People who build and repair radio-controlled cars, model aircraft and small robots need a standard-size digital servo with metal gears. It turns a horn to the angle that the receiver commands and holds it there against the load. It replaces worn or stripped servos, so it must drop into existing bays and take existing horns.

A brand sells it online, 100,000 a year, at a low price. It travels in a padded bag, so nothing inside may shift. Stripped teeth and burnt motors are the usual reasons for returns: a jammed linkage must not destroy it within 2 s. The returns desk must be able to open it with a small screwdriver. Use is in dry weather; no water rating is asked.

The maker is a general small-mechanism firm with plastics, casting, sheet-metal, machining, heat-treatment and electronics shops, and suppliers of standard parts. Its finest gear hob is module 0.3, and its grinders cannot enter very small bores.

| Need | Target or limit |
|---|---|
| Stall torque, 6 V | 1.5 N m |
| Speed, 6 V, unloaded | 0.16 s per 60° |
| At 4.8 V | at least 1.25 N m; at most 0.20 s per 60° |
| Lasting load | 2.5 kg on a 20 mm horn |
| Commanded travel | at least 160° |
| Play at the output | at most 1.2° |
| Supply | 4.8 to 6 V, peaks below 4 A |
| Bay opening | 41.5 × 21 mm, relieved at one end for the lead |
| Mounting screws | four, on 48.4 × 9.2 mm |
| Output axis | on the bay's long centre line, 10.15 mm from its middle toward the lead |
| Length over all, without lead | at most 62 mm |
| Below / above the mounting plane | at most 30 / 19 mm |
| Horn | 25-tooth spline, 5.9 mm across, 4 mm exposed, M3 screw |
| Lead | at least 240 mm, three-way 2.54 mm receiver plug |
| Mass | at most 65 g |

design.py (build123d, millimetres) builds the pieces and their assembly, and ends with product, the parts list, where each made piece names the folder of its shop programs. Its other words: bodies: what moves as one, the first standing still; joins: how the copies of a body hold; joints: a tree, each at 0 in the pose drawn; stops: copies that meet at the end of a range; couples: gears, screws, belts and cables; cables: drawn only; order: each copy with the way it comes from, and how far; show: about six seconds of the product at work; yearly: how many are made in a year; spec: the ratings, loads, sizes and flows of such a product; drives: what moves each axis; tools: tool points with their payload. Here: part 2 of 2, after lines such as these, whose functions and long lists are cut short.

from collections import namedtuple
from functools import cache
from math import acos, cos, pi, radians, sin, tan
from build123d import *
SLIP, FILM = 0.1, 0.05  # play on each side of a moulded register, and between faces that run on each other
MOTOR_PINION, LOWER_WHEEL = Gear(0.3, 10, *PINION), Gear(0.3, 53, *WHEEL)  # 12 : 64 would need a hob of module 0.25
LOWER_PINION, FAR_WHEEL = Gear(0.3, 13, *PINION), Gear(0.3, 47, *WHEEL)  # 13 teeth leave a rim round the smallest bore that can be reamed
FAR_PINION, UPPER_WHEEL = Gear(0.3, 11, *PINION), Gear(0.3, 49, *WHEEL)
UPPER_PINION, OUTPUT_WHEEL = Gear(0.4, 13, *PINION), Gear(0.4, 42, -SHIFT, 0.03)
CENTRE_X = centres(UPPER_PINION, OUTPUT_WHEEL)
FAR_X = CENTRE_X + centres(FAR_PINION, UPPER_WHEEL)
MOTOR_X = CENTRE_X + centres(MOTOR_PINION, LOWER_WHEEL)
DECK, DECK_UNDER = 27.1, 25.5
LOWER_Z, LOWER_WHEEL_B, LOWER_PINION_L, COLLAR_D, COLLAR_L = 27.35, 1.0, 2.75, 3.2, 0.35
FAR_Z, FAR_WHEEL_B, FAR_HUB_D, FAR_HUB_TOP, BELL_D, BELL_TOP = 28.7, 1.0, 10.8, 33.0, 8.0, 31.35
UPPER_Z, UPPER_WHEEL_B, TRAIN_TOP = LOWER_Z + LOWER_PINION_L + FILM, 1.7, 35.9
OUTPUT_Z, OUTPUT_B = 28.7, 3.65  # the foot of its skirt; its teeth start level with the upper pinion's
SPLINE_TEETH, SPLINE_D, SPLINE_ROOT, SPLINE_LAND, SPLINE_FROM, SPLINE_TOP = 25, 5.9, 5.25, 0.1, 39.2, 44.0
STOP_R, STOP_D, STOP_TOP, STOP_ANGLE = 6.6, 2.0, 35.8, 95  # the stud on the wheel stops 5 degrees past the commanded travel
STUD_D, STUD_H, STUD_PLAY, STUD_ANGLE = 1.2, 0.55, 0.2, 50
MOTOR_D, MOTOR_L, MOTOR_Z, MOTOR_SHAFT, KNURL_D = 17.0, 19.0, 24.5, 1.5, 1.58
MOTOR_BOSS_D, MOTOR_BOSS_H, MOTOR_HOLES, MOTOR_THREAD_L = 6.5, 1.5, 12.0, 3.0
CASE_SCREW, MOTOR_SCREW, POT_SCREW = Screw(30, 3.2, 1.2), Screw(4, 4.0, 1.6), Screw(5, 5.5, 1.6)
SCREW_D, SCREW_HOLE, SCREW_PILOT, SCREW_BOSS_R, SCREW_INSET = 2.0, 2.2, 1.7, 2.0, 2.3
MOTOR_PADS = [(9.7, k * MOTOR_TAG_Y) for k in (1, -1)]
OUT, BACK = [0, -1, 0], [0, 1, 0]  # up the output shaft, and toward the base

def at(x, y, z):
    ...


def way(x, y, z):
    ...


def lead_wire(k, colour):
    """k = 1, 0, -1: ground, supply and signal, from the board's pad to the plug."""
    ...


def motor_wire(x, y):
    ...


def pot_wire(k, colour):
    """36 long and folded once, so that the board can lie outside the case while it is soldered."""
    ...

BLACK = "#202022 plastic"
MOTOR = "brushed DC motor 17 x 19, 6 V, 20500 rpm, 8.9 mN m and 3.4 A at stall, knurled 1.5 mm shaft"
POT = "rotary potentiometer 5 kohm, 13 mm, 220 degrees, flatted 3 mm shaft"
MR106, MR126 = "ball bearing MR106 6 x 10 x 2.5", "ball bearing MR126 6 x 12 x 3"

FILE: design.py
def forming_screw(screw, head):
    return {"bought": f"thread-forming {head} screw for plastics 2 x {screw.length}, cross recess PH0", "material": "steel", "finish": "zinc steel",
            "threads": [{"male": True, "d": SCREW_D, "pitch": -0.6, "from": [0, 0, 0], "to": [0, 0, -screw.length]}]}


def hinge(name, body, x, z):
    return {"name": name, "type": "hinge", "on": "case", "moves": body, "at": at(x, 0, z), "axis": OUT}


def mesh(follows, drive, pinion, wheel, between):
    return {"follows": follows, "drive": drive, "ratio": -wheel.teeth / pinion.teeth, "between": between}


product = {
    "name": "Standard digital servo, 15 kg cm, metal gears",
    "yearly": 100000,
    "pieces": {
        "Middle case": {"folder": "middle_case", "material": "PA6-GF30", "finish": BLACK},
        "Top cover": {"folder": "top_cover", "material": "PA6-GF30", "finish": BLACK},
        "Bottom cover": {"folder": "bottom_cover", "material": "PA6-GF30", "finish": BLACK},
        "Label": {"folder": "label", "material": "PET", "finish": "#4384c8 plastic"},
        "Grommet": {"folder": "grommet", "material": "rubber NBR", "finish": "black rubber"},
        "Foam pad": {"folder": "foam_pad", "material": "foam", "finish": "dark grey foam"},
        "Control board": {"folder": "control_board", "material": "FR4", "finish": "green"},
        "Pin bush": {"folder": "pin_bush", "material": "phosphor bronze", "finish": "bronze"},
        "Motor pinion": {"folder": "motor_pinion", "material": "brass C360", "finish": "brass"},
        "Lower wheel": {"folder": "lower_wheel", "material": "brass C360", "finish": "brass"},
        "Lower pinion": {"folder": "lower_pinion", "material": "alloy steel 42CrMo4", "finish": "steel"},
        "Far wheel": {"folder": "far_wheel", "material": "alloy steel 42CrMo4", "finish": "steel"},
        "Far pinion": {"folder": "far_pinion", "material": "alloy steel 42CrMo4", "finish": "steel"},
        "Upper wheel": {"folder": "upper_wheel", "material": "alloy steel 42CrMo4", "finish": "steel"},
        "Upper pinion": {"folder": "upper_pinion", "material": "alloy steel 42CrMo4", "finish": "steel"},
        "Output gear": {"folder": "output_gear", "material": "stainless steel 420", "finish": "stainless steel"},
        "Potentiometer coupler": {"folder": "potentiometer_coupler", "material": "acetal (POM)", "finish": "white plastic"},
        "Motor can": {"bought": MOTOR, "material": "steel", "finish": "zinc steel", "grams": 13,
                      "threads": [{"male": False, "d": SCREW_D, "pitch": 0.4, "from": [0, y, 0], "to": [0, y, -MOTOR_THREAD_L]} for y in (MOTOR_HOLES / 2, -MOTOR_HOLES / 2)]},
        "Motor rotor": {"bought": MOTOR, "material": "steel", "finish": "steel", "grams": 6},
        "Upper bearing inner ring": {"bought": MR106, "material": "bearing steel 100Cr6", "finish": "steel", "grams": 0.2},
        "Upper bearing outer ring": {"bought": MR106, "material": "bearing steel 100Cr6", "finish": "steel", "grams": 0.4},
        "Lower bearing inner ring": {"bought": MR126, "material": "bearing steel 100Cr6", "finish": "steel", "grams": 0.4},
        "Lower bearing outer ring": {"bought": MR126, "material": "bearing steel 100Cr6", "finish": "steel", "grams": 0.85},
        "Potentiometer": {"bought": POT, "material": "PBT-GF30", "finish": "#2f6f52 plastic", "grams": 1.5},
        "Potentiometer shaft": {"bought": POT, "material": "brass", "finish": "brass", "grams": 0.6},
        "Motor screw": {"bought": "ISO7045 M2x4"},  # with a locking patch on its thread
        "Potentiometer screw": forming_screw(POT_SCREW, "washer head"),
        "Case screw": forming_screw(CASE_SCREW, "pan head"),
        "Plug": {"bought": "keyed servo plug, three crimped socket contacts at 2.54 mm, 6 V 3 A", "material": "PA6", "finish": "black plastic", "grams": 0.5},
    },
    "bodies": {
        "case": ["Middle case-1"],
        "output": ["Output gear-1", "Potentiometer coupler-1", "Upper bearing inner ring-1", "Lower bearing outer ring-1", "Potentiometer shaft-1"],
        "upper gear": ["Upper wheel-1", "Upper pinion-1"],
        "far gear": ["Far wheel-1", "Far pinion-1"],
        "lower gear": ["Lower wheel-1", "Lower pinion-1"],
        "rotor": ["Motor rotor-1", "Motor pinion-1"],
    },
    "joins": [
        ["Pin bush-1", "Middle case-1", "press"], ["Pin bush-2", "Middle case-1", "press"], ["Pin bush-3", "Top cover-1", "press"], ["Pin bush-4", "Top cover-1", "press"],
        ["Upper bearing outer ring-1", "Top cover-1", "press"], ["Lower bearing inner ring-1", "Middle case-1", "press"],
        ["Motor can-1", "Middle case-1", "press"], ["Potentiometer-1", "Middle case-1", "press"],
        ["Potentiometer coupler-1", "Output gear-1", "press"],  # its jaws, 0.1 closer than the blade is thick, turn the potentiometer's shaft without play
        ["Motor pinion-1", "Motor rotor-1", "press"], ["Lower pinion-1", "Lower wheel-1", "press"],
        ["Far pinion-1", "Far wheel-1", "press"], ["Upper pinion-1", "Upper wheel-1", "press"],
        ["Label-1", "Top cover-1", "glue"], ["Foam pad-1", "Bottom cover-1", "glue"],
    ],
    "joints": [
        {**hinge("output", "output", 0, UPPER_Z + OUTPUT_B), "range": [-STOP_ANGLE, STOP_ANGLE]},
        hinge("upper gear", "upper gear", CENTRE_X, FAR_HUB_TOP),
        hinge("far gear", "far gear", FAR_X, FAR_HUB_TOP),
        hinge("lower gear", "lower gear", CENTRE_X, FAR_Z),
        hinge("motor", "rotor", MOTOR_X, MOTOR_Z),
    ],
    "stops": [{"joint": "output", "at": end, "between": ["Output gear-1", "Top cover-1"]} for end in (-STOP_ANGLE, STOP_ANGLE)],
    "couples": [
        mesh("upper gear", "output", UPPER_PINION, OUTPUT_WHEEL, ["Upper pinion-1", "Output gear-1"]),
        mesh("far gear", "upper gear", FAR_PINION, UPPER_WHEEL, ["Far pinion-1", "Upper wheel-1"]),
        mesh("lower gear", "far gear", LOWER_PINION, FAR_WHEEL, ["Lower pinion-1", "Far wheel-1"]),
        mesh("motor", "lower gear", MOTOR_PINION, LOWER_WHEEL, ["Motor pinion-1", "Lower wheel-1"]),
    ],
    # The rated 0.5 N m heats its winding by 1.5 W while it lifts and 0.5 W while it holds.
    "drives": [{"joint": "output", "by": ["Motor can-1", "Motor rotor-1"], "rated": 0.5, "peak": 1.5, "speed": 375, "brake": False}],
    "tools": [{"on": "Output gear-1", "at": at(0, 0, SPLINE_TOP), "payload_kg": 2.5}],  # it hangs on a horn of 20 mm, 0.49 N m; no horn is fitted, so it is put on the spline
    # Rails: VCC, 4.8 to 6 V from the receiver, 1 A at the rated torque and 3.2 A for the 2 s of a stall, by the red and brown wires (0.33 mm2) to J1; +3V3, 10 mA, from the regulator U2.
    # Command: the orange wire to J1.3, through R1 to the controller U1. There is no brake and no stop button: cutting VCC stops the drive.
    # Motor: the H-bridge Q1 to Q4 (4 A), by two red wires from the pads M1. Potentiometer: +3V3, ground and its wiper to U1's converter, by three wires from RV1.
    # U1 is placed ready programmed, and cuts the drive to 30% when the wiper has stood still under it for 2 s; its program is not part of this design
    "cables": [lead_wire(1, "#7a3a2c plastic"), lead_wire(0, "#e0262c plastic"), lead_wire(-1, "#f58220 plastic"), *[motor_wire(*pad) for pad in MOTOR_PADS],
               pot_wire(1, "black plastic"), pot_wire(0, "white plastic"), pot_wire(-1, "red plastic")],
    # Teeth and journals get a lithium EP grease with MoS2, NLGI 1, before the top goes on. The potentiometer goes in with its wires on its tags.
    # The lead, bought with its plug, is threaded through the grommet, and all eight wires are soldered to the board beside the case;
    # once it is seated, the motor's two go to its tags in the case's mouth. These are not listed as steps
    "order": [
        {"put": ["Middle case-1"]},
        {"put": ["Pin bush-1", "Pin bush-2"], "from": OUT, "travel": 10},
        {"group": "lower gear", "steps": [{"put": ["Lower wheel-1"]}, {"put": ["Lower pinion-1"], "from": OUT, "travel": 5}]},
        {"put": ["@lower gear"], "path": [way(0, 0, DECK + STUD_H + FILM - LOWER_Z), way(0, 25, 0)]},
        {"put": ["Lower bearing inner ring-1", "Lower bearing outer ring-1"], "from": OUT, "travel": 8},  # pressed by its inner ring
        {"group": "motor", "steps": [{"put": ["Motor can-1", "Motor rotor-1"]}, {"put": ["Motor pinion-1"], "from": OUT, "travel": 5}]},
        {"put": ["@motor"], "from": BACK, "travel": 30},
        {"put": ["Motor screw-1", "Motor screw-2"], "from": OUT, "travel": 15},
        {"put": ["Potentiometer-1", "Potentiometer shaft-1"], "from": BACK, "travel": 35},
        {"put": ["Potentiometer screw-1", "Potentiometer screw-2"], "from": BACK, "travel": 25},
        {"group": "far gear", "steps": [{"put": ["Far wheel-1"]}, {"put": ["Far pinion-1"], "from": OUT, "travel": 6}]},
        {"put": ["@far gear"], "from": OUT, "travel": 15},
        {"group": "output", "steps": [{"put": ["Output gear-1"]}, {"put": ["Potentiometer coupler-1"], "from": BACK, "travel": 10}]},
        {"put": ["@output"], "from": OUT, "travel": 15},  # the blade, in view over the post, is first turned to lie along the case
        {"group": "upper gear", "steps": [{"put": ["Upper wheel-1"]}, {"put": ["Upper pinion-1"], "from": BACK, "travel": 5}]},
        {"put": ["@upper gear"], "from": OUT, "travel": 20},
        {"group": "top", "steps": [{"put": ["Top cover-1"]}, {"put": ["Pin bush-3", "Pin bush-4"], "from": BACK, "travel": 15},
                                   {"put": ["Upper bearing inner ring-1", "Upper bearing outer ring-1"], "from": BACK, "travel": 15}]},
        {"put": ["@top"], "from": OUT, "travel": 20},
        {"put": ["Control board-1"], "from": BACK, "travel": 12},
        {"put": ["Grommet-1"], "from": BACK, "travel": 8},
        {"group": "bottom", "steps": [{"put": ["Bottom cover-1"]}, {"put": ["Foam pad-1"], "from": OUT, "travel": 10}]},
        {"put": ["@bottom"], "from": BACK, "travel": 12},
        {"put": [f"Case screw-{k}" for k in (1, 2, 3, 4)], "from": BACK, "travel": 35},
        {"put": ["Label-1"], "from": OUT, "travel": 8},
        {"put": ["Plug-1"], "from": [0, 0, 1], "travel": 10},
    ],
    "show": [{"move": {"output": angle}, "seconds": seconds} for angle, seconds in ((90, 1.0), (-90, 1.8), (45, 1.4), (-45, 1.0), (0, 0.8))],
    "spec": {"grams": 55.6, "volts": 6, "watts": 19, "mates": [["Output gear-1", "M3"]],
             "loads": [{"joint": "output", "newton_metres": 1.5}, {"on": "Output gear-1", "newtons": 75, "way": [0, 0, -1], "at": at(0, 0, SPLINE_TOP - 1)}]},
}
